**Background**

A network of university laboratories runs shared experiments in which a robot inspects and handles parts beside people. Each laboratory needs the same station: a six-axis collaborative arm that can be raised and driven along a worktop, built into a cart that is wheeled from room to room. Students should be able to watch the machinery under the worktop while it runs.

**Goals**

- Carry 5 kg at the tool face, its centre of mass up to 100 mm beyond that face, at a reach of 800 mm from the arm's base axis.
- Drive the arm's base at least 1.2 m along the worktop at 0.8 m/s, and raise it by at least 250 mm at 0.2 m/s.
- Turn every joint at least 300° each way, the elbow 140°.
- Put the worktop 850 to 1,100 mm above the floor.
- Halt every axis from one stop button, and let nothing fall when the power fails.

**Constraints**

- 50 stations a year, from a small machine-building workshop. It has no furnace for heat treatment, and no hard moulds will be made.
- At most 1.4 m wide and 2.5 m long with the arm folded, not counting the operator's screens and their cables. At most 300 kg.
- One 230 V single-phase socket, 1,800 W.
- The laboratories' tools fit a face to ISO 9409-1-50-4-M6. Their benches take an arm on four M8 screws on a 132 mm circle.
- Indoor use. The arm keeps out dust and splashes to IP54.
- People stand within reach while it moves: ISO 10218 and ISO/TS 15066 apply.

# The design

**What the arm has to hold**

The worst pose is the arm stretched level. The links are 425 and 392.2 mm, and the wrist offsets put the load's centre up to 223 mm further out. The payload asks 5 × 9.81 × 1.04 = 51 N m of the shoulder. The arm's own outboard parts, estimated at 14 kg, add about 60, so the shoulder holds 110 N m. Wrist 1 holds 5 × 9.81 × 0.223 = 11 N m, about 13 with its own parts.

The carriage sets the other case. Moving mass is estimated at 56 kg, and the travel motor can peak at 1,300 N. A hard stop would then reach 23 m/s² and, with the arm upright, put about 350 N m on its foot. Held to 440 N, the drive puts about 120 N m there, and the motor's brake, with 627 N, about 170.

**A moving base instead of a longer arm**

A fixed arm in the middle of the worktop would need 0.6 + 0.8 = 1.4 m of reach. The payload alone then takes 69 N m, and the arm's own 60 grows by at least half, to some 160 N m in all. Moving the base keeps the shoulder at 110.

The travel axis could lie on the cart's floor. The arm's foot would then stand about 940 mm above the rails. Hung just under the deck, the axis is about 300 mm below the foot at mid stroke, so a stop tilts the carriage less. The column rises through a 190 mm gap in the deck.

**Belt along, screw up**

A 20 mm screw over a 1.4 m span whirls at roughly 1,300 rpm. At 0.8 m/s, even a 20 mm lead needs 2,400. Travel therefore uses a 25 mm wide AT10 belt on 16-tooth pulleys, with a 750 W servo and a 5:1 gearbox: 2.4 × 5 × 0.94 / 0.0255 = 440 N, or 7.9 m/s² on 56 kg.

The lift carries about 35 kg, or 343 N. A belt on a pulley of that size would leave 8.7 N m to hold. A 20 × 10 ball screw needs about 0.6 N m. Its 400 W servo gives 1.27 × 2π × 0.88 / 0.010 = 700 N.

The travel carriage runs on two size 20 rails 110 mm apart, the column on two size 15 rails 80 mm apart. The lift's backbone is a solid 40 × 100 mm bar, because the arm's base drive twists it.

**A bolted frame with one accurate member**

A welded frame would need its rail seats milled after welding. Here the frame is slotted 6063 profile, 80 mm posts and 40 mm rails, and the travel rails get their milled seats on one 1,800 mm axis body. Laboratories can also bolt their own fixtures to the slots. The deck is 6 mm clear polycarbonate, so the axes stay visible. Four braked castors of 150 kg each carry an estimated 230 kg.

**Two joint sizes**

One joint size throughout would be simpler. Three large modules in the wrist would add about 7 kg at 0.85 m, some 60 N m, and take the shoulder to 170. So base, shoulder and elbow share a large module and the wrists a small one.

| | Needs at rest | Rated | Peak |
|---|---|---|---|
| Shoulder (worst large joint) | 110 N m | 130 | 150 |
| Wrist 1 (worst small joint) | 13 N m | 14 | 28 |

The large motor gives 1.7 N m × 100 × 0.77 = 131 N m through its strain wave gear. Ten M5 screws join gear cup and output flange: 10 × 9 kN × 0.15 × 17.5 mm = 236 N m by friction. A crossed roller bearing, 60 × 90 × 13 mm, takes the tilting load.

**Holding still without power**

Each motor shaft carries a six-spoked star. A spring pushes a 6 mm pin between the spokes, and a solenoid pulls it out. From rest, the joint moves less than 60° / 100 = 0.6° before it catches, about 10 mm at the tool. The star is gripped between bronze washers and, in the large joints, slips at 160 N × 0.35 × 2 × 18 mm = 2.0 N m. That is 200 N m at the joint: above the drive's peak, and below the gear's momentary limit of 369.

**Joining the arm's pieces**

Bolted flanges would need screw heads outside the housings. Instead, neighbours meet lip to lip under two V-grooved clamp halves, which a black rubber ring covers. Two dowels 160° apart allow one orientation. They have 0.05 mm of room on one side, so friction has to carry the torque and the arm is calibrated after assembly. Whether a large clamp's two M3 screws, at 1.5 N m, grip well enough for 200 N m isn't shown. That has to be calculated, and the screws enlarged if they fall short.

The links are drawn tubes, 86 and 75 mm across, bonded and pinned to turned ends. The upper tube sees 110 N m × 43 mm / 674,500 mm⁴ = 7 MPa.

**How the pieces are made**

- Joint housings and elbow bend: seven A356 sand castings per arm, with cored branches and walls of about 4 mm. The foundry tempers them to T6, since the workshop can't.
- Foot, flanges, bearing rings, rear plates and clamps: turned, then drilled. Clamps and output flanges are 7075, most others 6061.
- Carriage and lift plates: milled 6061.
- Caps and belt guard: sintered PA12, which needs no mould.
- Frame: sawn profile, drilled in jigs.

Gears, motors, bearings, servos, guides, both cabinets, camera, force sensor, pendant and monitor are bought.

**Wires through the joints**

Separate motor cables would fill the wrist shafts. A drive board in each joint reduces the crossing to four wires: 48 V, ground and one RS-485 pair. They run through the hollow shafts, held on one side of each joint and tied on the other (at the base, joined to the foot's socket), with length to twist. An energy chain of 38 links carries the robot cable and two lift cables to the carriage. A conduit outside the arm holds a spare tool line.

**Assembly and service**

The frame comes first, then cabinets, travel axis, lift, chain and decks. Joints are built aside and clamped on from the foot outward. The caps close once the wires are plugged in, and camera and conduit follow. A cap's screws give access to a board. Changing a joint means opening its two clamps and taking the bus contacts out of their plugs, which is slow.

**Check against the brief**

- **Payload and reach:** reach met, the tool face reaches 926 mm pointing down. The shoulder holds the load, with 110 N m of its rated 130. Wrist 1's 13 of 14 rests on an estimate of its own parts, which must be weighed before release. 5 kg already weighs 49 N, so moving it would overload a 50 N force sensor. The one fitted is rated at 200 N and 20 N m. The load's centre lies up to 116 mm from it, which makes 5 × 9.81 × 0.116 = 5.7 N m at rest and leaves 20 / (5 × 0.116) − 9.8 = 25 m/s² for motion.
- **Travel:** met, 1,410 mm at 0.8 m/s, the limit set below. The limit sensors lie 60 mm ahead of the buffers. At 440 N a stop takes 41 mm after 16 mm of reaction. That leaves 3 mm on an estimated mass, so the stop is to be tested.
- **Lift:** met, 320 mm between buffers at 0.25 m/s. Column stiffness is to be tested.
- **Joint range:** the bus wiring allows 360°, the elbow 160°, with no hard stops. Missed at the shoulder: it can't swing through straight down, because the elbow meets the column or the deck. No cheap change cures this; will less than 180° each way from upright do for the laboratories? Missed too with the spare line as parked: its slack allows about half a turn, so it must be drawn out for more. Wire life is to be tested.
- **Worktop:** met, 981 mm high and clear.
- **One stop button:** it reaches all eight axes. They ramp down, then torque is cut within 0.5 s and all brakes set. Missed with the arm stretched level and sinking at its full 180°/s: the shoulder then needs some (5 × 1.04² + 14 × 0.44²) × π / 0.5 = 51 N m on top of its 110, over its peak of 150. The controller must slow the joints as the arm stretches.
- **Power failure:** missed. The lift's brake sits on its motor, so a broken lift belt would let the column sink. The screw needs its own spring-applied brake, set by a sensor as soon as screw and motor disagree, and a fourth cable through the chain. Where brake and sensor sit, and how the cable runs, has to be worked out.
- **Size and mass:** met, about 1.2 × 2.25 m with castors turned outward, and an estimated 230 kg.
- **Supply:** 230 V met. The 1,800 W is in doubt: arm, travel and lift can together take 48 × 10 + 440 × 0.8 / 0.94 + 2,100 × 0.25 / 0.88 = 1,451 W, before losses, controllers, monitor and lights. The controllers need a shared power limit, to be tested with all axes accelerating.
- **Tool face and foot:** met. The camera's bracket is delivered on the tool face and comes off for another tool.
- **IP54:** to be tested. Gaskets, shaft seals and O-rings are in place, one of them under the foot, where splashes could otherwise creep in along its plate. But the clamped faces have only their rubber ring outside.
- **People within reach:** missed as delivered. The two linear axes aren't force-limited and the cart's sides are open, so each station must ship with scanners on the safety inputs that halt both axes while anyone is within reach. Their range has to be worked out. Only the arm then moves beside people, and the laboratories must say whether they can work that way. The arm's contact forces are to be tested, and the performance level that ISO 10218 asks of its safety functions is still to be proved.
- **Volume and workshop:** no hard moulds and no heat treatment in house, so that is met. The workshop's hours for 50 stations a year have yet to be added up. The axis body's section needs an extrusion die of its own. The gear cups are made to order, which ties the arm to one supplier.

One more trade-off: if the carriage stopped with the travel motor's full 1,300 N while the arm is stretched sideways, the base joint would see about 260 N m and give way. With the arm upright the shoulder could see as much. Such a stop can come anywhere, so the travel drive is set to 440 N and 0.8 m/s at most. The base joint then sees 260 × 440 / 1,300 = 88 N m and the shoulder, with gravity, √(110² + 88²) = 141, which leaves 9 for the arm's own braking. So the arm must also move more slowly while the carriage runs; how slowly has to be worked out and tested. When the power fails, the travel motor's 3.2 N m brake stops the carriage harder, with 3.2 × 5 / 0.0255 = 627 N. The base joint then sees 260 × 627 / 1,300 = 125 N m and the shoulder up to √(110² + 125²) = 167, more than its drive's peak but less than the 200 at which its star slips. Whether the pins catch in time and hold is to be tested too.

**A column that can sink, a carriage that can strike**

The model that follows still lacks the screw brake and the scanners. Both hold up its release; the shoulder's range, and axes that halt when someone is near, wait for the laboratories' answer.

design.py (build123d, millimetres) builds the pieces and their assembly, and ends with product, the parts list, where each made piece names the folder of its shop programs. Its other words: bodies: what moves as one, the first standing still; joins: how the copies of a body hold; joints: a tree, each at 0 in the pose drawn; stops: copies that meet at the end of a range; loops: pins that close a linkage; couples: gears, screws, belts and cables; springs: their two ends; cables: drawn only; order: each copy with the way it comes from, and how far; show: about six seconds of the product at work; yearly: how many are made in a year; spec: the ratings, loads, sizes and flows of such a product; drives: what moves each axis; tools: tool points with their payload; harnesses: wires and cables with their ends, holds and runs, cut to length. Part 1 of 5:

FILE: design.py
"""A six-axis collaborative arm on a ball screw lift and a belt axis, in a wheeled cart of slotted profile."""

import math
from collections import defaultdict, namedtuple
from types import SimpleNamespace as Sizes

from build123d import *


# ---------------------------------------------------------------- sizes of the arm
ARM_X, ARM_Y, ARM_Z = 690, 285, 1187  # middle of the foot's underside
BASE_TO_SHOULDER, UPPER_ARM, FOREARM = 162.5, 425, 392.2
SHOULDER_OFFSET, ELBOW_OFFSET = 137.8, 131
WRIST_1_OFFSET, WRIST_2_OFFSET, WRIST_3_OFFSET = 133.3, 99.7, 99.6
POSE = {"base": 96, "shoulder": 23.5, "elbow": 108, "wrist 1": 65.5, "wrist 2": -100, "wrist 3": 0}
EDGE = 0.3  # lead-in on turned corners
CUT_EDGE = 0.25  # broken by hand on pieces too long to tumble
PRESS, SLIP, BOND = 0.01, 0.02, 0.04  # on the radius: interference, pilot clearance, bond line
TUBE_BOND = 0.15  # epoxy line in a drawn tube's raw bore
# Screws and set screws in the arm and on both axes go in with medium threadlocker

# Lip-to-lip connections under a V clamp and a flat ring
# The clamps' screws take 1.5 N m (M3) and 0.6 N m (M2.5); a flat ring is drawn before it is stretched over its clamp
FLANK, CLAMP_GAP, RING_WALL, RING_GRIP = 15, 0.5, 1.5, 0.2
LARGE_LIP = Sizes(name="Large", r=59, half=6.5, neck=46.5, lip=49.5, tip=2.6, bore=39, dowel=4, dowel_r=42.8, screw=3, screw_r=53.4, seat=8.5, length=16)
MIDDLE_LIP = Sizes(name="Middle", r=50, half=6.5, neck=37.5, lip=40.5, tip=2.6, bore=30, dowel=4, dowel_r=33.8, screw=3, screw_r=44.4, seat=8.5, length=16)
SMALL_LIP = Sizes(name="Small", r=38.5, half=5, neck=28.3, lip=30.3, tip=1.8, bore=22.5, dowel=3, dowel_r=25.4, screw=2.5, screw_r=33.6, seat=4.5, length=10)
DOWEL_ANGLES = (10, 170)  # not opposite, so that neighbours fit one way only; each dowel is two diameters long
# A pair of dowels is pressed into one piece, and its neighbour slips over them. Once tight, clamps and screws carry the torque by friction
DOWEL_SLIP = 0.05  # on the diameter, by an oversize reamer

# Joint modules: z runs from the output face to the cap, x toward the side branch. Rings are (inner r, outer r, z0, z1),
# screw circles (thread, length, circle r, count), circlips (inner r, outer r, thickness), dowels (d, length), plugs (x, y, way out).
LARGE = Sizes(
    name="Large", lip=LARGE_LIP, r=59, wall=4, branch_z=70, blend=5, rim_z=112, top=143, crown=7, taper=2.5, pocket=(26, 32),
    ring=(40, 55, 7, 15), ring_screws=(3, 12, 50, 8), output_seal=(35, 40, 8, 13), rollers=(30, 45, 15, 28),
    hub=(24, 12), hub_screws=(5, 25, 17.5, 12), hub_dowel=(5, 16), tube=(9.5, 10.5), boss=(12.5, 23, 31, 38), cup=(31.3, 32),
    spline=(32.1, 42.5, 42, 52), spline_screws=(4, 16, 37.5, 12), shaft_seal=(15, 18.5, 53, 57), bearing=(15, 21, 57, 64), race=17.3,
    nose=13, circlip=(12.45, 15.6, 1.2), shaft_end=12.5, clutch_r=21, clutch_clip=(14.3, 18, 1.5), keyway=(4, 1.5),
    rotor=(17, 26, 68, 87), stator=(26.5, 42.5, 69, 86), winding=4, plate=(18.5, 49, 92, 96), plate_r=45.8,
    screw=3, brake_r=31, lead_r=35, spacer_r=42, board=(47, 33), lug=(54, 8.6), lug_angles=(45, 135, 225, 315), cap_screws=(20, 16), leads=(50, 45, 26),
    plugs={"J1": (-33, 0, 0), "J2": (23, 0, 0), "J3": (23, 15.5, 0), "J4": (29, -13, 0), "J5": (-4, -34, 90)}, pegged=["J5"])
SMALL = Sizes(
    name="Small", lip=SMALL_LIP, r=38.5, wall=3.5, branch_z=55, blend=3, rim_z=82.5, top=110, crown=8, taper=1.5, pocket=(19, 28),
    ring=(22, 35, 5.5, 11), ring_screws=(2.5, 8, 31.3, 6), output_seal=(19, 22, 6, 10), rollers=(15, 27.5, 11, 21),
    hub=(13, 7), hub_screws=(3, 20, 9.5, 10), hub_dowel=(3, 12), tube=(4.5, 5.5), boss=(7, 13, 23, 28), cup=(17.3, 17.8),
    spline=(17.9, 25, 31, 37), spline_screws=(3, 10, 22, 6), shaft_seal=(8.5, 11.5, 38, 41), bearing=(8.5, 13, 41, 46), race=9.95,
    nose=7.5, circlip=(7.15, 9.4, 1), shaft_end=7.5, clutch_r=13, clutch_clip=(8.1, 10.5, 1), keyway=(3, 1),
    rotor=(9.75, 14.5, 49, 62), stator=(15, 25, 50, 61), winding=3, plate=(11.5, 30, 66, 69), plate_r=27.5,
    screw=2.5, brake_r=22, lead_r=21, spacer_r=25.5, board=(29.5, 19), lug=(34.2, 7.4), lug_angles=(60, 180, 300), cap_screws=(20, 16), leads=(48, 38, 20),
    plugs={"J1": (-22.5, 0, 0), "J2": (13.2, 0, 0), "J3": (13, 12, 0), "J4": (15, -10, 0), "J5": (-4, -22.5, 90)}, pegged=["J1", "J2"])
RIM_SLOPE, CAP_WALL, CAP_BEAD, CAP_PANEL, SLIDE_RING = 18, 2.2, 4, 0.5, 0.5
GASKET_SHEET, GASKET = 1.2, 1  # free, and squeezed under the cap
RING_SEAL = 1  # cord of the O-ring between bearing ring and housing
OUTER_NIP, INNER_NIP = 0.25, 0.03  # the output bearing's rings stand this proud of their seats, so that the screws clamp them
SHIM = 0.3  # under the inner ring, chosen in steps of 0.02 to its measured width
PRELOAD = 1.2  # fitted height of the wave washer behind the rear rotor bearing
PLATE_ANGLES, SPACER_ANGLES = (50, 130, 230, 310), (75, 210, 285)
BRAKE_ANGLE, LEAD_ANGLE, SPOKES, BRAKE_STROKE = -24, 28, 6, 2.2
# Heights above the rear plate: the slip clutch's washers, spring and star lie between two circlips
CLUTCH_Z, CLUTCH_WASHER, CLUTCH_SPRING, STAR = 8, 1, 3.5, 1.5
STAR_Z = CLUTCH_Z + 2 * CLUTCH_WASHER + CLUTCH_SPRING
CLUTCH_TOP = STAR_Z + STAR + CLUTCH_WASHER
SOLENOID_TOP, PIN_TOP, PIN_SPRING = STAR_Z - 1, STAR_Z - 0.5, (1, 7)
ENCODER_SEAT, SHAFT_TOP, ENCODER_TOP, BOARD_Z, TIE_POST = 19, 21.5, 24, 27, 20
BOARD, PEG, PEGS = 1.6, 1.7, [(2.53, -3.75), (2.53, 3.75)]  # the pegs are those of a Nano-Fit socket

LARGE_BRANCH = SHOULDER_OFFSET - LARGE.branch_z
SHORT_BRANCH = WRIST_2_OFFSET - SMALL.branch_z
LONG_BRANCH = WRIST_1_OFFSET - SHOULDER_OFFSET + ELBOW_OFFSET - SMALL.branch_z
FOOT_HEIGHT, FOOT_R, FOOT_SKIRT, FOOT_SEAT, FOOT_BOLT_R = BASE_TO_SHOULDER - LARGE.branch_z, 74.5, 18, 12, 66
FOOT_BOLT_ANGLES, FOOT_POCKET_R, SOCKET_Z = (45, 135, 225, 315), 8.2, 10
FOOT_DOWELS = (-62, 62)
FOOT_SEAL, FOOT_GROOVE = (110, 1.5), ((54.9, 56.9), 1.2)  # O-ring's bore and cord; its groove's r and depth
BEND_DROP, BEND_REACH = ELBOW_OFFSET - LARGE.branch_z, 70
BEND_ROWS = [(0, 118), (15, 119), (30, 118), (45, 115), (60, 109), (75, 103), (90, 100)]  # angle round the throat, diameter
UPPER_TUBE, FOREARM_TUBE = (40, 43), (35, 37.5)  # inner and outer radius
UPPER_END, ELBOW_END, WRIST_END, TUBE_LAP = 28, 24, 12, 20
LINK_PIN, UPPER_PINS, FOREARM_PINS = 3, 180, 270  # flush cross pins clock both ends of a link: d, and their side as an angle
UPPER_TUBE_LENGTH = UPPER_ARM - 2 * (LARGE_BRANCH + UPPER_END)
FOREARM_TUBE_LENGTH = FOREARM - BEND_REACH - ELBOW_END - SHORT_BRANCH - WRIST_END
TOOL_LENGTH, TOOL_FLOOR, TOOL_BOARD_Z, TOOL_BOARD_R, TOOL_POST_R = WRIST_3_OFFSET - SMALL.branch_z, 32, 24, 21.5, 17
TOOL_R, TOOL_PROUD, TOOL_BORE, SENSOR_R, SENSOR_SEAT, SENSOR_SCREWS = 31.5, 6.5, 32, 31, 26, (3, 8, 19.5, 8)
TOOL_SEAL, TOOL_GROOVE = 1.5, (32.7, 35, 37)  # O-ring's cord; its groove's r, z0, z1
TOOL_SOCKET_Z, TOOL_SOCKET_FLAT, TOOL_SOCKET_LAND, TOOL_SEAM = 16, 36, 12, (38.2, 31.5, 32.5)
TOOL_BOLT_R, TOOL_RECESS, BOSS_SHANK, BOSS_PRESS = 25, 15.76, 12, 0.05
CAMERA_BRACKET = Sizes(t=5, radius=6.5, width=64, heel=-32, bend=36, angle=135, leg=84)
CAMERA_SCREWS, CAMERA_SOCKET = [(x, y) for x in (-34, 34) for y in (-8, 8)], (-10, 33, 10)
HOOD_NECK = ((47, 2), (44, 6))  # collar and neck that the camera's nose holds
CONDUIT_R, CONDUIT_PITCH, BASE_CONDUIT = 17, 9, (-28, 89)
UPPER_STANDOFF, FOREARM_STANDOFF = 77, 86  # from a link's axis to its conduit's
UPPER_HOLDERS, FOREARM_HOLDERS, UPPER_CONDUIT, FOREARM_CONDUIT = (108, 290), (106, 317), (72, 360), (43, 340)

# ---------------------------------------------------------------- sizes of the cart
CART_WIDTH, CART_LENGTH, CART_TOP, CART_BOTTOM = 1120, 2100, 975, 165
GRID, POST = 40, 80  # slot 8 profiles
MIDDLE_X, TRAY_X, GAP = 385, 525, (610, 800)  # middle posts, chain tray, gap in the deck
AXIS_RAIL_X, GAP_RAIL_X = MIDDLE_X + GRID / 2, GAP[1] + GRID / 2
TOP_RAIL_Z, SILL_TOP = CART_TOP - GRID / 2, CART_BOTTOM + POST
LOW_RAIL_Z = SILL_TOP - GRID / 2
POST_LENGTH, SIDE_LENGTH = CART_TOP - CART_BOTTOM, CART_LENGTH - 2 * POST
BEARER_Y, CONTROL_X, CABINET_X = (220, 760), 347, 135
CABINET_Y, CABINET_FEET = sum(BEARER_Y) / 2, (BEARER_Y[1] - BEARER_Y[0]) / 2
DECK, DECK_SCREW_Y = 6, (300, 1100, 1900)
CASTOR_PLATE, CASTOR_INSET, CASTOR_TRAIL, WHEEL_R = 10, 30, 38, 62.5
CASTOR_HEIGHT, CASTOR_SWIVELS = CART_BOTTOM - CASTOR_PLATE, (0, -100, -100, 0)
HANDLE_Z, HANDLE_PITCH = 835, 160
PENDANT_X, PENDANT_Z = 230, 890
PENDANT_STUDS, PENDANT_BACK, PENDANT_LIFT, PENDANT_SHEET = [(-40, 104), (40, 104)], 5, 16, 3
MONITOR_BACK, MONITOR_TURN, MONITOR_TILT, MONITOR_ARM_Z = (1232, -140, 852), 120, 8, 812
FIXTURE_Y, FIXTURE_FOOT, FIXTURE_BEAM, STAND_AT, STAND_HEIGHT = 170, 25, 30, (975, 75), 107
FIXTURE_SPAN = CART_WIDTH - GRID / 2 - GAP_RAIL_X
LIGHT_LENGTH, LIGHT_Y = 1700, 200

# Travel axis
AXIS_WIDTH, AXIS_HEIGHT, AXIS_Z, AXIS_START = 80, 160, 890, 150
AXIS_X, AXIS_LENGTH = MIDDLE_X + POST / 2 + AXIS_WIDTH / 2, CART_LENGTH - 2 * AXIS_START
AXIS_MOUNT_Y, AXIS_MOUNT_Z = range(290, 1900, 380), TOP_RAIL_Z - AXIS_Z
AXIS_CORES = [(x, y) for x in (-30, 30) for y in (-36, 36)]
AXIS_DOWELS, POST_SCREWS = [(-30, -68), (-30, 68)], (-18, 18, 58)  # each end block is pinned to the body and screwed to a middle post
RAIL_SHOULDER, RAIL_PLAY = 2, 0.5  # rail seats are milled; one rail of a pair lies against its shoulder, the other is set from it
BLOCK_Y, PULLEY_POCKET, PULLEY_POCKET_DEPTH, PULLEY_BEARING = (-70, 35), (62, 42, 8.5), 64, (10, 21, 26, 38)
PULLEY_TEETH, PULLEY_R, BELT, BELT_WIDTH, PULLEY_BORE = 16, 24.55, 2, 25, 24
BORE_CIRCLIP = (18.2, 22.25, 1.75)
PULLEY_SPAN = AXIS_LENGTH + 2 * BLOCK_Y[1]
GEARBOX_BOTTOM, TRAVEL_MOTOR_Z, DRIVE_SHAFT_END = -240, -195, -110
TRAVEL_GUIDE = Sizes(rail=(20, 17.5), length=1790, screw=5, sunk=8.5, block=(44, 77.5, 30), holes=(32, 36))
LIFT_GUIDE = Sizes(rail=(15, 15), length=530, screw=4, sunk=5.3, block=(34, 61, 28), holes=(26, 26))
RAIL_PITCH, RAIL_Z, LIFT_RAIL_Y = 60, 55, 40
CARRIAGE, CARRIAGE_ENDS, CARRIAGE_EDGE, CARRIAGE_BLOCKS, LIFT_BRACKET = 20, (-74, 150), 79, (10, 110), 15
TONGUE_ENDS, TONGUE_EDGE = (-5, 125), -110  # the tongue under the carriage works the limit sensors and meets the buffers
# Each end of the belt is clamped over seven teeth; two screws draw the tensioner toward the holder, 5 either way, to 650 N
BELT_CLAMP, HOLDER_AT, TENSION_GAP, HOLDER_SCREWS, CLAMP_SCREWS, TENSION_SCREWS = 70, 97, 15, (24, 18), (44, 32), [(-7, 9), (7, 9)]
CARRIAGE_X = AXIS_X + AXIS_WIDTH / 2 + TRAVEL_GUIDE.block[2]
BELT_HOLDER, BELT_CHANNEL = CARRIAGE_X - AXIS_X - PULLEY_R - BELT - 0.05, BELT + 0.1
TRAVEL = (-70, 1480)  # from buffer to buffer; the drive works between the limit sensors, from 0 to 1410
BUFFER_AT, BUFFER_THREAD, BUFFER_BRACKET, BUFFER_TIP, BRACKET_EDGES = (32.5, -99), (25, 1.5), 40, 100, (-116, -39)
BUFFER_SCREWS = [(z, along) for z in (-48, -70) for along in (10, 30)]
# Each sensor lies 60 ahead of its buffer: 56 kg at 0.8 m/s stop in 41 at 440 N, after 16 of reaction. Unbraked they bring 18 J,
# and 29 J with the drive pushing, to a buffer that takes 68 J over its stroke of 25
LIMIT_X, LIMIT_AHEAD, LIMIT_GAP, LIMIT_LENGTH, LIMIT_PLATE, LIMIT_SCREWS = 36, 60, 1.5, 45, 8, [(11, 10), (11, 30)]

# Lift, measured from the column's centre
LIFT_BOTTOM, LIFT_TOP, COLUMN_BOTTOM, LIFT_STROKE = 390, 925, 580, 160
LIFT_BAR = (40, 100)  # solid: its torsion constant is 159 cm4, twice the column's
LIFT_X, LIFT_LENGTH = CARRIAGE_X + CARRIAGE + LIFT_BRACKET + LIFT_BAR[0] / 2 - ARM_X, LIFT_TOP - LIFT_BOTTOM
HEAD_PLATE, TAIL_PLATE, NUT_PLATE, ARM_PLATE, SLIDE_PLATE = 20, 15, 15, 20, 14
HEAD_BEARING, TAIL_BEARING = (6, 16, 4.1, 20), (6, 14, 7, 15)
SLIDE_LENGTH, SLIDE_BLOCKS, SLIDE_SCREWS = 170, (50, 138), (11, 94)
SCREW_AT, LIFT_MOTOR_AT, LIFT_PULLEY_R = (-30, 85), (45, 85), 18.5
MOTOR_SHIFT, MOTOR_SUNK = 4, 5.5  # the motor slides in slots to tension its belt
GUARD_AT, GUARD, GUARD_EARS = (8.5, 85), (127, 52, 31), [(8.5, 54.5), (8.5, 115.5)]
COLUMN_LENGTH = ARM_Z - ARM_PLATE - COLUMN_BOTTOM
ANCHOR_X, ANCHOR_OUT = -32, 25
TRAY, TRAY_WIDTH, TRAY_SIDE, TRAY_ENDS = 2, 110, 22, (100, 1560)
CHAIN_WIDTH, CHAIN_HEIGHT, CHAIN_PITCH, CHAIN_CHEEK, CHAIN_PIN, CHAIN_TURN = 80, 35, 40, 3.9, 12, 33
CHAIN_LINKS, RESTING_LINKS, CHAIN_FIXED_Y, CHAIN_MOVING_Y, CHAIN_CLEAR = 38, 11, 1460, 300, 0.5
CHAIN_LANES, CHAIN_SCREWS_X, CHAIN_SCREW, CHAIN_COMB, CABLE = (-18, 0, 18), (-26, 0, 26), 25, 37, 7
CHAIN_R = (LIFT_BOTTOM + CHAIN_CLEAR - SILL_TOP - TRAY) / 2
CHAIN_BEND_Y = (CHAIN_FIXED_Y + CHAIN_MOVING_Y + math.pi * CHAIN_R - CHAIN_LINKS * CHAIN_PITCH) / 2
TRAVEL_SERVO, LIFT_SERVO = (80, 175), (60, 150)  # flange and length

# Cable clips along the profiles
RAIL_CLIPS, BEAM_CLIPS, MAINS_CLIPS = range(1070, 1521, 150), range(1800, 959, -280), range(1000, 1841, 280)
COLUMN_CLIPS, POST_CLIPS, SILL_CLIPS = range(860, 1001, 140), range(600, 299, -300), range(920, 319, -300)
THIN_CABLE, CLIP_RISE, SOCKET_RISE, MONITOR_SOCKET = 4, 4, 4, (-110, -70, 0)
EARTH_AT, EARTH_COLLAR, EARTH_LUG = (GRID / 2, 870, SILL_TOP), 4, 1
PENDANT_DROP = [(222, -32, 670), (157, -45, 490), (62, -85, 262), (62, -130, 140), (135, -190, 40), (275, -200, 6), (400, -130, 50), (428, -55, 150), (372, -12, 215)]
PENDANT_COIL, COIL_X = [(205, -25, 165), (215, -50, 70), (300, -55, 30), (380, -40, 75), (375, -18, 155)], 300

# ---------------------------------------------------------------- threads, holes and plain shapes
PITCH = {2: 0.4, 2.5: 0.45, 3: 0.5, 4: 0.7, 5: 0.8, 6: 1, 8: 1.25, 12: 1}
TAP_DRILL = {2: 1.6, 2.5: 2.05, 3: 2.5, 4: 3.3, 5: 4.2, 6: 5, 8: 6.8, 12: 11}
CLEARANCE = {2: 2.4, 2.5: 2.9, 3: 3.4, 4: 4.5, 5: 5.5, 6: 6.6, 8: 9}
HEAD = {2: 3.8, 2.5: 4.5, 3: 5.5, 4: 7, 5: 8.5, 6: 10, 8: 13}  # ISO 4762
COUNTERBORE = {2.5: 5, 3: 6, 4: 8, 5: 10, 6: 11, 8: 15}
BUTTON = {5: (9.5, 2.75), 6: (10.5, 3.3), 8: (14, 4.4)}  # ISO 7380
KEY = {2: 1.5, 2.5: 2, 3: 2.5, 4: 3, 5: 4, 6: 5, 8: 6}
DRILL_POINT, WASHER, WIDE_WASHER = 140, 1.6, 3  # ISO 7089 M6, ISO 7094 M8
FINE_M8, REAM_LEAD = 0.5, 0.6
X, Y, Z = Vector(1, 0, 0), Vector(0, 1, 0), Vector(0, 0, 1)
UP = (Align.CENTER, Align.CENTER, Align.MIN)
Bore = namedtuple("Bore", "at along d depth kind sink sink_depth fine", defaults=("drill", 0, 0, 0))


def tapped(points, along, d, depth, fine=0):
    return [Bore(Vector(p), along, d, depth, "tap", fine=fine) for p in points]


def pitch_of(hole):
    return hole.fine or PITCH[hole.d]


def drilled(points, along, d, depth, kind="drill"):
    return [Bore(Vector(p), along, d, depth, kind) for p in points]


def cleared(points, along, screw, through, sunk=0):
    """Clearance holes for a screw, with a counterbore if sunk."""
    return [Bore(Vector(p), along, CLEARANCE[screw], through + 0.5, "drill", COUNTERBORE[screw] if sunk else 0, sunk) for p in points]


def pilot_of(hole):
    """Diameter and full-diameter depth of the drill that starts a hole."""
    if hole.kind == "tap":
        return hole.d - hole.fine if hole.fine else TAP_DRILL[hole.d], hole.depth + 2 * pitch_of(hole)
    if hole.kind == "ream":
        return round(hole.d - 0.2, 1), hole.depth + REAM_LEAD
    return hole.d, hole.depth


def polar(r, angle, z=0):
    return Vector(r * math.cos(math.radians(angle)), r * math.sin(math.radians(angle)), z)


def circle_of(r, count, z, start=0):
    return [polar(r, start + 360 * k / count, z) for k in range(count)]


def facing(at, out, x=None):
    """A place whose z points along out."""
    return Location(Plane(origin=at, x_dir=x, z_dir=out))


def oblong(xs, ys):
    return [(xs[0], ys[0]), (xs[1], ys[0]), (xs[1], ys[1]), (xs[0], ys[1])]


def outline(points, plane=Plane.XY, radius=0):
    with BuildSketch(plane) as sketch:
        with BuildLine():
            Polyline(*points, close=True)
        make_face()
        if radius:
            fillet(sketch.vertices(), radius)
    return sketch.sketch


def section(points):
    """Half of a round piece's section, from (r, z) points."""
    return outline(points, Plane.XZ)


def broken(points, size=EDGE):
    """The same outline with a chamfer on each square outside corner."""
    corners = [Vector(*p) for p in points]
    turn = sum(a.cross(b).Z for a, b in zip(corners, corners[1:] + corners[:1]))
    result = []
    for before, at, after in zip(corners[-1:] + corners[:-1], corners, corners[1:] + corners[:1]):
        a, b = at - before, after - at
        square = abs(a.dot(b)) < 1e-6 and a.cross(b).Z * turn > 0 and min(a.length, b.length) > 3 * size
        result += [at - a.normalized() * size, at + b.normalized() * size] if square else [at]
    return [(p.X, p.Y) for p in result]


def ring_profile(r0, r1, z0, z1):
    return broken([(r0, z0), (r1, z0), (r1, z1), (r0, z1)])


def pin_profile(steps, size=EDGE):
    """Section of a solid round piece from its outer (r, z) points."""
    points = broken([(0, steps[0][1]), *steps, (0, steps[-1][1])], size)
    return [(0, steps[0][1]), *(p for p in points if p[0] > size + 1e-6), (0, steps[-1][1])]


def cutters(holes):
    """What drills, taps, reamers and counterbores take away."""
    shapes, placed = {}, []
    for hole in holes:
        if hole[2:] not in shapes:
            d, depth = pilot_of(hole)
            steps = [(hole.sink / 2, 0), (hole.sink / 2, hole.sink_depth)] if hole.sink else []
            steps += [(hole.d / 2, hole.sink_depth), (hole.d / 2, hole.depth)]
            steps += [(d / 2, hole.depth), (d / 2, depth)] if d < hole.d else []
            tip = 0 if hole.kind == "flat" else d / 2 / math.tan(math.radians(DRILL_POINT / 2))
            shapes[hole[2:]] = Solid.revolve(section([(0, 0), *steps, (0, depth + tip)]).face(), 360, Axis.Z)
        placed.append(facing(hole.at, hole.along) * shapes[hole[2:]])
    return placed


def drill(holes):
    add(cutters(holes), mode=Mode.SUBTRACT)


def block(xs, ys, zs, mode=Mode.ADD):
    with Locations((xs[0], ys[0], zs[0])):
        Box(xs[1] - xs[0], ys[1] - ys[0], zs[1] - zs[0], align=Align.MIN, mode=mode)


def rod(at, along, d, length, mode=Mode.ADD):
    with Locations(facing(at, along)):
        Cylinder(d / 2, length, align=UP, mode=mode)


def rounded(width, height, radius, plane=Plane.XY, centre=(0, 0)):
    with BuildSketch(plane) as sketch:
        with Locations(centre):
            RectangleRounded(width, height, radius)
    return sketch.sketch


def seam(width, height, radius, z):
    """The shadow line where two shells of a housing meet."""
    with BuildSketch(Plane.XY.offset(z)) as sketch:
        RectangleRounded(width + 2, height + 2, radius + 1)
        RectangleRounded(width - 1.2, height - 1.2, radius - 0.6, mode=Mode.SUBTRACT)
    extrude(sketch.sketch, 0.8, mode=Mode.SUBTRACT)


def hexagon(across_flats, z=0):
    with BuildSketch(Plane.XY.offset(z)) as sketch:
        RegularPolygon(across_flats / 2, 6, major_radius=False)
    return sketch.sketch


def make_turned(profile, holes=()):
    with BuildPart() as piece:
        revolve(section(profile), Axis.Z)
        if holes:
            drill(holes)
    return piece.part


# ---------------------------------------------------------------- standard parts
def make_cap_screw(d, length):
    with BuildPart() as screw:
        revolve(section([(0, -length), (0.4 * d, -length), (d / 2, 0.1 * d - length), (d / 2, 0), (HEAD[d] / 2, 0),
                         (HEAD[d] / 2, 0.9 * d), (HEAD[d] / 2 - 0.1 * d, d), (0, d)]), Axis.Z)
        extrude(hexagon(KEY[d], 0.45 * d), d, mode=Mode.SUBTRACT)
    return screw.part


def make_button_screw(d, length):
    across, high = BUTTON[d]
    with BuildPart() as screw:
        with BuildSketch(Plane.XZ):
            with BuildLine():
                Polyline((0.2 * across, high), (0, high), (0, -length), (d / 2, -length), (d / 2, 0), (across / 2, 0), (across / 2, 0.15 * high))
                RadiusArc((across / 2, 0.15 * high), (0.2 * across, high), -0.6 * across)
            make_face()
        revolve(axis=Axis.Z)
        extrude(hexagon(KEY[d] - 1, 0.4 * high), high, mode=Mode.SUBTRACT)
    return screw.part


def make_set_screw(d, length):
    with BuildPart() as screw:
        revolve(section(pin_profile([(d / 2, 0), (d / 2, length)], 0.5)), Axis.Z)
        extrude(hexagon(d / 2, length), -2.5, mode=Mode.SUBTRACT)
    return screw.part


def make_nut(d, across_flats, height, collar=0):
    with BuildPart() as nut:
        extrude(hexagon(across_flats), height)
        if collar:
            rod(Z * height, Z, across_flats - 0.5, collar)
        Cylinder(d / 2, 4 * height, mode=Mode.SUBTRACT)
    return nut.part


def make_circlip(r0, r1, thickness):
    """DIN 471 and 472; the eyes are left off"""
    with BuildPart() as circlip:
        revolve(section([(r0, 0), (r1, 0), (r1, thickness), (r0, thickness)]), Axis.Z, 330)
    return circlip.part


def make_o_ring(bore, cord):
    with BuildPart() as ring:
        Torus((bore + cord) / 2, cord / 2)
    return ring.part


def make_dowel(d, length):
    return make_turned(pin_profile([(d / 2, 0), (d / 2, length)]))


def make_ring(r0, r1, z0, z1):
    return make_turned(ring_profile(r0, r1, z0, z1))


def make_bearing_race(sizes, split_r, outer):
    """One ring of a ball bearing, standing on z = 0. Its balls are drawn as a bead on the inner ring"""
    r0, r1, z0, z1 = sizes
    with BuildPart() as ring:
        add(make_ring(*((split_r + 0.05, r1) if outer else (r0, split_r)), 0, z1 - z0))
        with Locations((0, 0, (z1 - z0) / 2)):
            Torus(split_r, 1 + 0.05 * outer, mode=Mode.SUBTRACT if outer else Mode.ADD)
    return ring.part


def make_lip_seal(r0, r1, z0, z1):
    """Drawn as fitted, without the oversize of its case and its lip"""
    middle = (r0 + r1) / 2
    return make_turned([(r0 + 0.5, z0), (r1 - EDGE, z0), (r1, z0 + EDGE), (r1, z1), (middle + 0.5, z1), (middle + 0.5, z0 + 1),
                        (middle - 0.2, z0 + 1), (r0 + 0.8, z1), (r0, z1 - 0.3), (r0, z1 - 0.8)])


# ---------------------------------------------------------------- clamped connections
def lip_root(c):
    return c.tip + (c.lip - c.neck) * math.tan(math.radians(FLANK))


def lip_points(c):
    """Lip and neck, from the mating face at z = 0."""
    return [(c.lip, 0), (c.lip, c.tip), (c.neck, lip_root(c)), (c.neck, c.half)]


def neck_profile(c):
    return [(c.bore + EDGE, 0), (c.lip - EDGE, 0), (c.lip, EDGE), *lip_points(c)[1:], (c.bore, c.half), (c.bore, EDGE)]


def dowel_holes(c, face=Location(), slip=0):
    """Two blind reamed holes in a mating face whose z points into the piece."""
    return drilled([(face * Pos(polar(c.dowel_r, a))).position for a in DOWEL_ANGLES], face.z_axis.direction, c.dowel + slip, c.dowel + 0.2, "ream")


def clamp_profile(c):
    inner, outer, half, floor = c.neck + 0.4, c.r + 0.5 - RING_WALL, c.half - 0.5, c.lip + 0.2
    flank = lambda r: c.tip + (c.lip - r) * math.tan(math.radians(FLANK))
    return broken([(inner, -half), (outer, -half), (outer, half), (inner, half),
                   (inner, flank(inner)), (floor, flank(floor)), (floor, -flank(floor)), (inner, -flank(inner))])


def clamp_holes(c):
    return cleared([(c.screw_r, c.seat, 0)], -Y, c.screw, c.seat - CLAMP_GAP) + tapped([(-c.screw_r, CLAMP_GAP, 0)], Y, c.screw, c.length - c.seat + 0.5)


def make_clamp_half(c):
    with BuildPart() as half:
        revolve(section(clamp_profile(c)), Axis.Z)
        block((-c.r, c.r), (-c.r, CLAMP_GAP), (-c.half, c.half), Mode.SUBTRACT)
        with BuildSketch(Plane.XZ.offset(-c.seat)):
            with Locations((c.screw_r + 5, 0)):
                SlotCenterToCenter(10, COUNTERBORE[c.screw])
        extrude(amount=-c.r, mode=Mode.SUBTRACT)
        drill(clamp_holes(c))
    return half.part


def make_flat_ring(c):
    with BuildPart() as ring:
        Cylinder(c.r + 0.5 - RING_GRIP, 2 * c.half - 0.4)
        Cylinder(c.r + 0.5 - RING_GRIP - RING_WALL, 2 * c.half, mode=Mode.SUBTRACT)
    return ring.part


# ---------------------------------------------------------------- joint housings and caps
def rim_plane(j, lift=0):
    return Plane(Pos(0, 0, j.rim_z) * Rot(0, -RIM_SLOPE, 0)).offset(lift)


def lugs(j):
    """Where the cap's screws pass through the slanted rim."""
    spots = [polar(j.lug[0], angle) for angle in j.lug_angles]
    return [p + Z * (j.rim_z + p.X * math.tan(math.radians(RIM_SLOPE))) for p in spots]


def branch_face(j, branch):
    """The side branch's mating face, z outward."""
    return Pos(branch, 0, j.branch_z) * Rot(0, 90, 0)


def housing_skin(j):
    """Barrel and side branch with their blend, longer than any housing."""
    with BuildPart() as skin:
        with Locations(Pos(0, 0, -20) * Rot(0, 0, 180)):
            Cylinder(j.r, j.top + 40, align=UP)
        with Locations(branch_face(j, 0)):
            Cylinder(j.r - 0.5, 100, align=UP)
        fillet([e for e in skin.edges() if e.geom_type not in (GeomType.LINE, GeomType.CIRCLE)], j.blend)
    return skin.part


def housing_room(j, branch):
    """The cored space under the cap and in the branch, through which the wires pass."""
    floor = j.plate[2] + 1.5
    with BuildPart() as room:
        rod((j.pocket[0], 0, j.branch_z), X, 2 * (j.r - j.wall - 1), branch - j.lip.half - j.wall - j.pocket[0])
        block((0, branch), (-j.r, j.r), (0, j.pocket[1]), Mode.SUBTRACT)
        Cylinder(j.plate[1] + 1.5, floor, align=UP, mode=Mode.SUBTRACT)
        with Locations(Pos(0, 0, floor) * Rot(0, 0, 180)):
            Cylinder(j.r - j.wall, j.top - floor, align=UP)
        for lug in lugs(j):
            foot = max(lug.Z - 16, floor - 1)
            rod((lug.X, lug.Y, foot), Z, j.lug[1], j.top - foot, Mode.SUBTRACT)
    return room.part


def gear_bores(j):
    """Seats of bearing ring, output bearing and circular spline, from the output end."""
    ring, rollers, spline, lip = j.ring[1] + 0.1, j.rollers[1] + PRESS, j.spline[1] + SLIP, j.shaft_seal[1] - 1.5
    step = j.rollers[2] + OUTER_NIP
    return [(ring + EDGE, j.ring[2]), (ring, j.ring[2] + EDGE), (ring, step), (rollers + EDGE, step), (rollers, step + EDGE),
            (rollers, j.rollers[3]), (spline + EDGE, j.rollers[3]), (spline, j.rollers[3] + EDGE), (spline, j.spline[3]), (lip, j.spline[3]), (lip, j.shaft_seal[2])]


def motor_bores(j):
    """Seats of shaft seal, front bearing, stator and rear plate, toward the cap."""
    seal, bearing, stator, plate = j.shaft_seal[1], j.bearing[1] + PRESS / 2, j.stator[1] + BOND, j.plate[1] + SLIP
    return [(seal, j.shaft_seal[2]), (seal, j.bearing[2] - EDGE), (seal + EDGE, j.bearing[2]), (bearing, j.bearing[2]), (bearing, j.bearing[3] - EDGE),
            (bearing + EDGE, j.bearing[3]), (stator - 1, j.bearing[3]), (stator - 1, j.stator[2]), (stator, j.stator[2]), (stator, j.plate[2] - EDGE),
            (stator + EDGE, j.plate[2]), (plate, j.plate[2]), (plate, j.plate[2] + 3)]


def screw_circle(circle, z):
    return circle_of(circle[2], circle[3], z, 180 / circle[3])


def ring_seat(j):
    return j.ring[2] + j.ring_screws[0] + 0.2


def housing_holes(j, branch):
    return (tapped(screw_circle(j.ring_screws, j.ring[3] + OUTER_NIP), Z, j.ring_screws[0], ring_seat(j) + j.ring_screws[1] - j.ring[3] + 1)
            + tapped(screw_circle(j.spline_screws, j.spline[3]), Z, j.spline_screws[0], j.spline[2] + j.spline_screws[1] - j.spline[3] + 1.2)
            + tapped([polar(j.plate_r, a, j.plate[2]) for a in PLATE_ANGLES], -Z, j.screw, 8)
            + [Bore(lug + Z, -Z, j.screw, 11, "tap", j.screw + 2, 2) for lug in lugs(j)]
            + dowel_holes(j.lip, branch_face(j, branch) * Rot(0, 180, 0)))


def make_housing(j, branch):
    c = j.lip
    with BuildPart() as housing:
        add(housing_skin(j))
        block((-2 * j.r, branch - c.half), (-2 * j.r, 2 * j.r), (j.ring[2], 2 * j.top), Mode.INTERSECT)
        split(bisect_by=rim_plane(j), keep=Keep.BOTTOM)
        add(branch_face(j, branch) * Rot(0, 180, 0) * make_turned(neck_profile(c)))
        add(housing_room(j, branch), mode=Mode.SUBTRACT)
        rod((branch, 0, j.branch_z), -X, 2 * c.bore, c.half + j.wall + 1, Mode.SUBTRACT)
        revolve(section([(0, j.ring[2]), *gear_bores(j), *motor_bores(j), (0, j.plate[2] + 3)]), Axis.Z, mode=Mode.SUBTRACT)
        drill(housing_holes(j, branch))
    return housing.part


def cap_body(j, wall=0):
    """A cone from the slanted rim to a round-edged top, leaning in on its tall side."""
    r = j.r - 1 - wall
    with BuildPart() as body:
        with BuildSketch(rim_plane(j, -wall)):
            Ellipse(r / math.cos(math.radians(RIM_SLOPE)), r)
        with BuildSketch(Plane.XY.offset(j.top - wall)):
            with Locations((j.taper, 0)):
                Circle(r - j.taper - 1)
        loft()
        fillet(body.faces().filter_by(Plane.XY).edges(), j.crown - wall)
    return body.part


def cap_screws(j):
    """Seat and length of each of the cap's screws. On the side that leans in, the seats lie low, where a wall is left outside the hole."""
    lengths = [j.cap_screws[lug.X < 0] for lug in lugs(j)]
    return [(Vector(lug.X, lug.Y, round(lug.Z + length - 7)), length) for lug, length in zip(lugs(j), lengths)]


def make_cap(j):
    with BuildPart() as bead:
        Cylinder(j.r + 0.6, j.top, align=UP)
        split(bisect_by=rim_plane(j, GASKET + CAP_BEAD), keep=Keep.BOTTOM)
        fillet(bead.faces().sort_by(Axis.Z)[-1].edges(), 1.2)
    with BuildPart() as room:
        add(cap_body(j, CAP_WALL))
        with BuildSketch():
            with PolarLocations(j.lug[0] + 5, len(j.lug_angles), j.lug_angles[0]):
                SlotCenterToCenter(10, j.lug[1])
        extrude(amount=j.top, mode=Mode.SUBTRACT)
    with BuildPart() as panels:
        extrude(rounded(0.6 * j.r, 8, 1.5, Plane.XZ, (-0.1 * j.r, j.top - j.crown - 5)), j.r, both=True)
        add(cap_body(j, CAP_PANEL), mode=Mode.SUBTRACT)
    with BuildPart() as cap:
        add(cap_body(j))
        add(bead.part)
        split(bisect_by=rim_plane(j, GASKET), keep=Keep.TOP)
        add([room.part, panels.part], mode=Mode.SUBTRACT)
        for (seat, _), angle in zip(cap_screws(j), j.lug_angles):
            with BuildSketch(Plane(Pos(seat) * Rot(0, 0, angle))):
                with Locations((5, 0)):
                    SlotCenterToCenter(10, COUNTERBORE[j.screw] + 0.2)
            extrude(amount=j.top, mode=Mode.SUBTRACT)
            rod(seat, -Z, CLEARANCE[j.screw], j.top, Mode.SUBTRACT)
        for lug in lugs(j):
            rod(lug, Z, j.screw + 2, GASKET + 1.2, Mode.SUBTRACT)
    return cap.part


def make_slide_ring(j):
    """Self-adhesive film on the housing's end face, where the flat ring turns past it."""
    with BuildPart() as ring:
        Cylinder(j.r + 0.3, SLIDE_RING, align=UP)
        Cylinder(j.ring[1] + 0.5, SLIDE_RING, align=UP, mode=Mode.SUBTRACT)
    return ring.part


def make_cap_gasket(j):
    stretch = 1 / math.cos(math.radians(RIM_SLOPE))
    ears = [(lug.X * stretch, lug.Y) for lug in lugs(j)]
    with BuildPart() as gasket:
        with BuildSketch() as sketch:
            Ellipse((j.r - 0.2) * stretch, j.r - 0.2)
            Ellipse((j.r - j.wall) * stretch, j.r - j.wall, mode=Mode.SUBTRACT)
            with Locations(*ears):
                Circle(j.lug[1] / 2)
            fillet([v for v in sketch.vertices() if abs(math.hypot(v.X / stretch, v.Y) - j.r + j.wall) < 0.01 and abs(v.Y) > 0.01], 1)
            with Locations(*ears):
                Circle(j.screw / 2 + 0.5, mode=Mode.SUBTRACT)
        extrude(amount=GASKET_SHEET)
    return gasket.part


# ---------------------------------------------------------------- inside a joint
def tube_start(j):
    return j.hub[1] + 3


def output_flange_profile(j):
    """Its spigot passes the race disc and centres the flexspline's boss."""
    c, pilot, seat, top = j.lip, j.lip.bore - SLIP, j.rollers[0] - PRESS, j.rollers[3] - INNER_NIP
    shoulder, spigot, tip = j.rollers[2] - SHIM, j.boss[0] - PRESS / 2, j.boss[3] - 2
    return broken([(j.hub[0] + 4, -2), (pilot, -2), (pilot, 0), *lip_points(c), (j.output_seal[0], c.half), (j.output_seal[0], shoulder),
                   (seat, shoulder), (seat, top), (spigot, top), (spigot, tip), (j.tube[1], tip), (j.tube[1], tube_start(j)), (j.tube[0], tube_start(j)),
                   (j.tube[0], j.hub[1] + 1.5), (j.tube[0] + 1.5, j.hub[1]), j.hub, (j.hub[0], 2)])


def hub_circle(j, z, dowels=False):
    """Two opposite places on the hub's circle take dowels, the others screws."""
    return [p for k, p in enumerate(screw_circle(j.hub_screws, z)) if (k % (j.hub_screws[3] // 2) == 0) == dowels]


def hub_screw_holes(j):
    return cleared(hub_circle(j, j.hub[1]), Z, j.hub_screws[0], j.rollers[3] - j.hub[1])


def output_flange_holes(j):
    """The hub's screws, class 12.9 at 9 N m (wrists 2), carry 236 N m (38) by a friction of 0.15; its dowels take what a crash adds."""
    d, length = j.hub_dowel
    return (hub_screw_holes(j) + dowel_holes(j.lip, slip=DOWEL_SLIP)
            + drilled(hub_circle(j, j.rollers[3], True), -Z, d + DOWEL_SLIP, j.rollers[3] + length - j.boss[3] + 0.5, "ream"))


def make_output_flange(j):
    with BuildPart() as flange:
        revolve(section(output_flange_profile(j)), Axis.Z)
        drill(output_flange_holes(j))
    return flange.part


def bearing_ring_profile(j):
    r0, r1, z0, z1 = j.ring
    return broken([(r0, z0), (r1, z0), (r1, z1), (r0 - 0.6, z1), (r0 - 0.6, j.output_seal[3]), (r0, j.output_seal[3])])


def bearing_ring_holes(j):
    return cleared(screw_circle(j.ring_screws, j.ring[2]), Z, j.ring_screws[0], j.ring[3] - j.ring[2], ring_seat(j) - j.ring[2])


def bearing_ring_groove(j):
    return j.ring[1] - 0.7, j.ring[3] - 2.4, j.ring[3] - 1


def make_bearing_ring(j):
    with BuildPart() as ring:
        revolve(section(bearing_ring_profile(j)), Axis.Z)
        root, *zs = bearing_ring_groove(j)
        revolve(section(oblong((root, j.r), zs)), Axis.Z, mode=Mode.SUBTRACT)
        drill(bearing_ring_holes(j))
    return ring.part


def make_bearing_shim(j):
    return make_turned(oblong((j.rollers[0] + 0.05, j.output_seal[0] - 0.5), (j.rollers[2] - SHIM, j.rollers[2])))


def race_disc_profile(j):
    return ring_profile(j.boss[0] + 0.1, j.output_seal[0], j.rollers[3], j.boss[2])


def race_disc_holes(j):
    top, thick = j.boss[2], j.boss[2] - j.rollers[3]
    return cleared(hub_circle(j, top), -Z, j.hub_screws[0], thick) + drilled(hub_circle(j, top, True), -Z, j.hub_dowel[0] + DOWEL_SLIP, thick + 0.5, "ream")


def make_race_disc(j):
    with BuildPart() as disc:
        revolve(section(race_disc_profile(j)), Axis.Z)
        drill(race_disc_holes(j))
    return disc.part


def cable_tube_profile(j):
    (r0, r1), top = j.tube, j.plate[3] + ENCODER_TOP
    seat, stem, z0 = r1 + 2 * PRESS, r1 - BOND, tube_start(j)
    return [(r0, z0), (seat - EDGE, z0), (seat, z0 + EDGE), (seat, j.rollers[3]), (stem, j.rollers[3] + 1), (stem, top - EDGE), (stem - EDGE, top), (r0, top)]


def make_cable_tube(j):
    with BuildPart() as tube:
        revolve(section(cable_tube_profile(j)), Axis.Z)
    return tube.part


def tube_liner(j):
    """Keeps the wires off the turning tube and off the edges at both its ends."""
    return j.tube[0] - 0.55, j.tube[0] - 0.05, j.hub[1], j.plate[3] + ENCODER_TOP + 0.5


def make_tube_liner(j):
    r0, r1, z0, z1 = tube_liner(j)
    with BuildPart() as liner:
        rod(Z * z0, Z, 2 * r1, z1 - z0)
        rod(Z * z0, Z, 2 * r0, z1 - z0, Mode.SUBTRACT)
    return liner.part


def tail_bush(j):
    top = j.plate[3] + SHAFT_TOP
    return j.tube[1], j.tube[1] + 1, top - 5, top


def ground_seats(j):
    """(r, z0, z1) under the wave generator, under seal and front bearing, and under the rear bearing."""
    journal, shoulder = j.bearing[0] + PRESS / 2, j.spline[3] - 1
    rear = j.plate[2] + j.bearing[3] - j.bearing[2]
    return (j.nose + 2 * PRESS, j.spline[2] - j.circlip[2] - 1.4, shoulder), (journal, shoulder, j.bearing[3]), (journal, j.plate[2], rear + 1)


def circlip_grooves(j):
    """(root r, z0, z1) at the wave generator, under the slip clutch and over it."""
    (root, _, thick), low, high = j.clutch_clip, j.plate[3] + CLUTCH_Z, j.plate[3] + CLUTCH_TOP
    return (j.circlip[0], j.spline[2] - j.circlip[2] - 0.1, j.spline[2]), (root, low - thick, low + 0.1), (root, high - 0.1, high + thick)


def clutch_keyway(j):
    """Width, floor's r and the centres of its ends; it runs out over the encoder's seat."""
    return j.keyway[0], j.bearing[0] - j.keyway[1], j.plate[3] + STAR_Z - CLUTCH_WASHER - 1, j.plate[3] + ENCODER_SEAT + 1


def motor_shaft_profile(j, stock=0):
    (nose, z0, z1), _, (journal, _, rear) = ((r + stock, low, high) for r, low, high in ground_seats(j))
    bore, seat, end, (_, bush, bush_z, top) = j.tube[1] + 0.5, j.rotor[0] - BOND, j.shaft_end - BOND, tail_bush(j)
    clutch, encoder = j.bearing[0] - SLIP, j.plate[3] + ENCODER_SEAT
    return broken([(bore, z0), (nose, z0), (nose, z1), (journal, z1), (journal, j.bearing[3]), (seat, j.bearing[3]), (seat, j.bearing[3] + 1),
                   (seat + 2, j.bearing[3] + 1), (seat + 2, j.rotor[2]), (seat, j.rotor[2]), (seat, j.plate[2]), (journal, j.plate[2]),
                   (journal, rear), (clutch, rear + 1), (clutch, encoder), (end, encoder), (end, top), (bush, top), (bush, bush_z), (bore, bush_z)])


def make_motor_shaft(j):
    width, floor, z0, z1 = clutch_keyway(j)
    with BuildPart() as shaft:
        revolve(section(motor_shaft_profile(j)), Axis.Z)
        for root, *zs in circlip_grooves(j):
            revolve(section(oblong((root, j.bearing[0]), zs)), Axis.Z, mode=Mode.SUBTRACT)
        with BuildSketch(Plane.YZ.offset(floor)):
            SlotCenterPoint((0, (z0 + z1) / 2), (0, z1), width)
        extrude(amount=j.keyway[1], mode=Mode.SUBTRACT)
    return shaft.part


def preload_washer(j):
    """A wave washer, 3 high when free (wrists 2.2), presses the rear bearing's sliding outer ring with 220 N (70 N). Its waves are left off"""
    low = j.plate[2] + j.bearing[3] - j.bearing[2]
    return j.plate[0] - 0.5, j.bearing[1] - 0.2, low, low + PRELOAD


def rear_plate_profile(j):
    r0, r1, z0, z1 = j.plate
    seat, bore, hub = preload_washer(j)[3], j.bearing[1] + PRESS / 2, j.bearing[1] + 2
    return broken([(bore, z0), (r1, z0), (r1, z1), (hub, z1), (hub, seat + 1.5), (r0, seat + 1.5), (r0, seat), (bore, seat)])


def rear_plate_holes(j):
    top, thick = j.plate[3], j.plate[3] - j.plate[2]
    return (cleared([polar(j.plate_r, a, top) for a in PLATE_ANGLES], -Z, j.screw, thick)
            + tapped([polar(j.spacer_r, a, top) for a in SPACER_ANGLES], -Z, j.screw, thick + 1.5)
            + tapped([(j.plate_r, 0, top)], -Z, 2.5, thick + 1.5)
            + tapped([polar(j.brake_r, BRAKE_ANGLE, top)], -Z, 8, thick + 1.5, FINE_M8)
            + drilled([polar(j.lead_r, LEAD_ANGLE, top)], -Z, 8, thick + 0.5))


def make_rear_plate(j):
    with BuildPart() as plate:
        revolve(section(rear_plate_profile(j)), Axis.Z)
        drill(rear_plate_holes(j))
    return plate.part


def make_lead_bush(j):
    """Lines the rear plate's hole for the motor's leads."""
    low = j.plate[2] - j.plate[3]
    return make_turned([(3.5, low), (4.04, low), (4.04, 0), (4.8, 0), (4.8, 0.8), (4, 0.8), (3.5, 0.3)])


def make_brake_star(j):
    """The risen pin stops a spoke, and the star slips between its bronze washers at 2 N m (wrists 0.34): 200 N m (34) at the joint,
    between the drive's peak of 150 (28) and the gear's momentary limit of 369 (70)."""
    with BuildPart() as star:
        with BuildSketch() as sketch:
            Circle(j.clutch_r)
            with PolarLocations(0, SPOKES, BRAKE_ANGLE + 180 / SPOKES):
                Rectangle(j.brake_r + 0.5, 4, align=(Align.MIN, Align.CENTER))
            fillet(sketch.vertices(), 0.8)
            Circle(j.bearing[0] + 0.1, mode=Mode.SUBTRACT)
        extrude(amount=STAR)
    return star.part


def make_friction_washer(j):
    """Runs dry on the star, with a friction of 0.35; its tab lies in the motor shaft's keyway."""
    width, floor, *_ = clutch_keyway(j)
    with BuildPart() as washer:
        with BuildSketch() as flat:
            Circle(j.clutch_r)
            Circle(j.bearing[0] + 0.1, mode=Mode.SUBTRACT)
            with Locations((floor + 0.1, 0)):
                Rectangle(3, width - 0.1, align=(Align.MIN, Align.CENTER))
            fillet([v for v in flat.vertices() if abs(v.Y) > 1], 0.3)
        extrude(amount=CLUTCH_WASHER)
    return washer.part


def make_clutch_spring(j):
    """A crest-to-crest wave spring, 9 high when free (wrists 7), that presses with 160 N (45 N). Its waves are left off"""
    return make_ring(j.bearing[0] + 0.5, j.clutch_r - 1, 0, CLUTCH_SPRING)


def make_brake_spring():
    """The solenoid's own return spring; its coils are drawn as a sleeve"""
    return make_turned(oblong((1.2, 1.5), (0, PIN_SPRING[1] - PIN_SPRING[0])))


def make_brake_solenoid():
    """Screwed into the rear plate; its steel body guides the bolt to just under the star."""
    floor, roof = PIN_SPRING[0], PIN_SPRING[0] + 2 + BRAKE_STROKE
    return make_turned([(0, -3), (4, -3), (4, 0), (6.5, 0), (6.5, SOLENOID_TOP), (3.03, SOLENOID_TOP), (3.03, roof), (3.85, roof), (3.85, floor), (0, floor)])


def make_brake_pin():
    """The solenoid's hardened bolt, 6 across, drawn pulled in."""
    floor, seat = PIN_SPRING
    return make_turned([(0, seat), (1.6, seat), (1.6, floor), (3.8, floor), (3.8, floor + 2), (3, floor + 2), (3, PIN_TOP), (0, PIN_TOP)])


def make_roller_ring(j, outer):
    r0, r1, z0, z1 = j.rollers
    split_r, middle, edge = (r0 + r1) / 2 - 1 + 0.06 * outer, (z0 + z1) / 2, r1 if outer else r0
    return make_turned(broken([(edge, z0), (split_r, z0), (split_r, middle - 2.5), (split_r + 2.4, middle), (split_r, middle + 2.5), (split_r, z1), (edge, z1)]))


def flexspline_holes(j):
    return tapped(hub_circle(j, j.boss[2]), Z, j.hub_screws[0], j.boss[3] - j.boss[2])


def make_flexspline(j):
    """The gear's maker supplies its standard teeth on a short cup with a thick boss, bored, reamed and tapped to this drawing."""
    (r0, r1, z0, z1), (inner, outer), top = j.boss, j.cup, j.spline[3] - 0.5
    return make_turned([(r0, z0), (r1, z0), (r1, z0 + 0.5), (outer, z0 + 0.5), (outer, top), (inner, top), (inner, z0 + 1.1), (r1, z0 + 1.1), (r1, z1), (r0, z1)],
                       flexspline_holes(j) + drilled(hub_circle(j, z0, True), Z, j.hub_dowel[0], z1 - z0, "ream"))


def make_circular_spline(j):
    return make_turned(ring_profile(*j.spline), cleared(screw_circle(j.spline_screws, j.spline[2]), Z, j.spline_screws[0], j.spline[3] - j.spline[2]))


def make_wave_generator(j):
    return make_ring(j.nose, j.cup[0] - 0.1, j.spline[2], j.spline[3] - 1)


def make_stator(j):
    r0, r1, z0, z1 = j.stator
    with BuildPart() as stator:
        revolve(section(ring_profile(r0, r1, z0, z1)), Axis.Z)
        revolve(section(broken([(r0 + 1, z0 - j.winding), (r1 - 1.5, z0 - j.winding), (r1 - 1.5, z1 + j.winding), (r0 + 1, z1 + j.winding)], 1)), Axis.Z)
    return stator.part


def encoder_tracks(j):
    """Radii of the mirror code tracks that the board's optical heads read, on the output's ring and the motor's ring."""
    return j.tube[1] + 4.5, j.tube[1] + 11


def make_motor_encoder(j):
    z, track = j.plate[3], encoder_tracks(j)[1]
    return make_turned([(j.shaft_end, z + ENCODER_SEAT), (track + 2, z + ENCODER_SEAT), (track + 2, z + ENCODER_TOP), (track - 2, z + ENCODER_TOP),
                        (track - 2, z + SHAFT_TOP), (j.shaft_end, z + SHAFT_TOP)])


def make_output_encoder(j):
    return make_ring(j.tube[1], encoder_tracks(j)[0] + 2, j.plate[3] + SHAFT_TOP + 0.5, j.plate[3] + ENCODER_TOP)


def spacer_holes(j):
    return tapped([(0, 0, BOARD_Z)], -Z, j.screw, 6)


def make_board_spacer(j):
    with BuildPart() as spacer:
        extrude(hexagon(j.screw + 2), BOARD_Z)
        rod((0, 0, 0), -Z, j.screw, j.plate[3] - j.plate[2] - 0.2)
        drill(spacer_holes(j))
    return spacer.part


def make_tie_post(stud):
    with BuildPart() as post:
        extrude(hexagon(4.5), TIE_POST)
        rod((0, 0, 0), -Z, 2.5, stud)
    return post.part

def make_grommet(j, bundle):
    """Snaps into the board's middle, grips the bus wires and holds them clear of the turning tube."""
    r, bore = j.tube[1], bundle / 2
    half = [(bore, 0.4), (bore + 1.2, 1.6), (r + 0.7, 1.6), (r + 0.7, BOARD / 2), (r, BOARD / 2)]
    return make_turned(half + [(r, -z) for r, z in reversed(half)])


def make_drive_board(j):
    r, flat = j.board
    with BuildPart() as board:
        with BuildSketch():
            Circle(r)
            with Locations((flat + r, 0)):
                Rectangle(2 * r, 2 * r, mode=Mode.SUBTRACT)
            Circle(j.tube[1], mode=Mode.SUBTRACT)
            with Locations(*[polar(j.spacer_r, a) for a in SPACER_ANGLES]):
                Circle(j.screw / 2 + 0.1, mode=Mode.SUBTRACT)
            with Locations(*[Location((x, y), out) for x, y, out in map(j.plugs.get, j.pegged)]), Locations(*PEGS):
                Circle(PEG / 2, mode=Mode.SUBTRACT)
        extrude(amount=BOARD)
    return board.part


# ---------------------------------------------------------------- foot, links and tool flange
def foot_profile():
    c, top = LARGE_LIP, FOOT_HEIGHT
    lip = [(r, top - z) for r, z in reversed(lip_points(c))]
    return broken([(54, 0), (FOOT_R, 0), (FOOT_R, FOOT_SKIRT), (c.r - 0.5, top - c.half), *lip, (c.bore, top), (c.bore, top - 14), (54, top - 30)])


def foot_holes():
    """Four M8 bolts on a circle of 132, two locating holes, the socket's thread, and the lip's dowels."""
    return (drilled([polar(FOOT_BOLT_R, a) for a in FOOT_BOLT_ANGLES], Z, 8.5, FOOT_SEAT + 0.5)
            + drilled([(x, 0, 0) for x in FOOT_DOWELS], Z, 8 + DOWEL_SLIP, 9, "ream")
            + [Bore(Vector(0, -FOOT_R, SOCKET_Z), Y, 12, 23, "tap", 17, 2)]
            + dowel_holes(LARGE_LIP, Pos(0, 0, FOOT_HEIGHT) * Rot(0, 180, 0)))


def foot_pocket(angle):
    """A bolt's pocket opens outward like a V with a round root."""
    with BuildSketch(Plane(Pos(polar(FOOT_BOLT_R + 1, angle, FOOT_SEAT)) * Rot(0, 0, angle))) as pocket:
        Polygon((0, 0), (18, -14), (18, 14), align=None)
        offset(amount=FOOT_POCKET_R)
    return pocket.sketch


def make_foot():
    with BuildPart() as foot:
        revolve(section(foot_profile()), Axis.Z)
        revolve(section(oblong(FOOT_GROOVE[0], (-1, FOOT_GROOVE[1]))), Axis.Z, mode=Mode.SUBTRACT)
        for angle in FOOT_BOLT_ANGLES:
            extrude(foot_pocket(angle), FOOT_HEIGHT, dir=Z, mode=Mode.SUBTRACT)
        drill(foot_holes())
    return foot.part


def make_panel_socket(d, length, contacts):
    with BuildPart() as socket:
        extrude(hexagon(d + 2), 2.5)
        rod((0, 0, -length), Z, d, length + 9)
        for at in [Z * 9, *circle_of(0.28 * d, contacts - 1, 9)]:
            rod(at, -Z, d / 8, 4, Mode.SUBTRACT)
    return socket.part


def tube_end_profile(c, tube, length):
    """Lip, flare and the spigot that is bonded into a link's tube."""
    spigot, inside = tube[0] - TUBE_BOND, tube[0] - 3
    flare = [(c.r - 0.5, c.half), (c.r - 0.5, c.half + 3)] + ([(tube[1] + 2, length - 6)] if c.r > tube[1] + 5 else []) + [(tube[1], length)]
    bore = [(inside, 0)] if inside <= c.bore + 2 else [(inside, c.half + 12), (c.bore, c.half + 3), (c.bore, 0)]
    return broken([*lip_points(c), *flare, (spigot, length), (spigot, length + TUBE_LAP), (min(inside, c.bore) if len(bore) == 1 else inside, length + TUBE_LAP),
                   *([(min(inside, c.bore), 0)] if len(bore) == 1 else bore)])


def link_pin_holes(tube, side, zs):
    return drilled([polar(tube[1], side, z) for z in zs], polar(-1, side), LINK_PIN, 2 * LINK_PIN + 0.5, "ream")


def tube_end_holes(c, tube, length, side):
    return dowel_holes(c, slip=DOWEL_SLIP) + link_pin_holes(tube, side, [length + TUBE_LAP / 2])


def make_tube_end(c, tube, length, side):
    with BuildPart() as end:
        revolve(section(tube_end_profile(c, tube, length)), Axis.Z)
        drill(tube_end_holes(c, tube, length, side))
    return end.part


def link_tube_holes(tube, length, side):
    return link_pin_holes(tube, side, [TUBE_LAP / 2, length - TUBE_LAP / 2])


def make_link_tube(tube, length, side):
    with BuildPart() as link:
        Cylinder(tube[1], length, align=UP)
        Cylinder(tube[0], length, align=UP, mode=Mode.SUBTRACT)
        drill(link_tube_holes(tube, length, side))
    return link.part


BEND_FACES = [(LARGE_LIP, Rot(0, 180, 0)), (MIDDLE_LIP, Pos(BEND_REACH, 0, -BEND_DROP) * Rot(0, -90, 0))]  # z into the piece


def bend_body(wall=0):
    """The elbow's sweep: circles fanned round the throat."""
    pivot = Vector(BEND_REACH - MIDDLE_LIP.half, 0, -LARGE_LIP.half)
    throat = pivot.X - LARGE_LIP.r
    with BuildPart() as body:
        for angle, d in BEND_ROWS:
            with BuildSketch(Plane(Pos(pivot) * Rot(0, -angle, 0) * Pos(-throat - d / 2, 0, 0))):
                Circle(d / 2 - wall)
        loft()
        if wall:
            block((-100, pivot.X - wall), (-100, 100), (-200, pivot.Z - wall), Mode.INTERSECT)
    return body.part


def bend_holes():
    return [hole for c, face in BEND_FACES for hole in dowel_holes(c, face)]


def make_elbow_bend():
    with BuildPart() as bend:
        add(bend_body())
        add(bend_body(LARGE.wall), mode=Mode.SUBTRACT)
        for c, face in BEND_FACES:
            add(face * make_turned(neck_profile(c)))
            rod(face.position, face.z_axis.direction, 2 * c.bore, c.half + LARGE.wall + 0.5, Mode.SUBTRACT)
        drill(bend_holes())
    return bend.part


def tool_housing_profile():
    """The force sensor's seat is narrower than the O-ring that it passes."""
    c, rim, step = SMALL_LIP, TOOL_LENGTH - TOOL_PROUD, TOOL_FLOOR - 0.5
    return broken([(c.bore, 0), *lip_points(c), (c.r, c.half), (c.r, rim - 3.5), (c.r - 3, rim), (TOOL_BORE, rim), (TOOL_BORE, step), (SENSOR_R, step),
                   (SENSOR_R, SENSOR_SEAT), (c.bore, SENSOR_SEAT)])


def tool_housing_holes():
    """The socket's thread is M8x0.5."""
    return dowel_holes(SMALL_LIP) + tapped([(0, TOOL_SOCKET_FLAT, TOOL_SOCKET_Z)], -Y, 8, 15, FINE_M8)
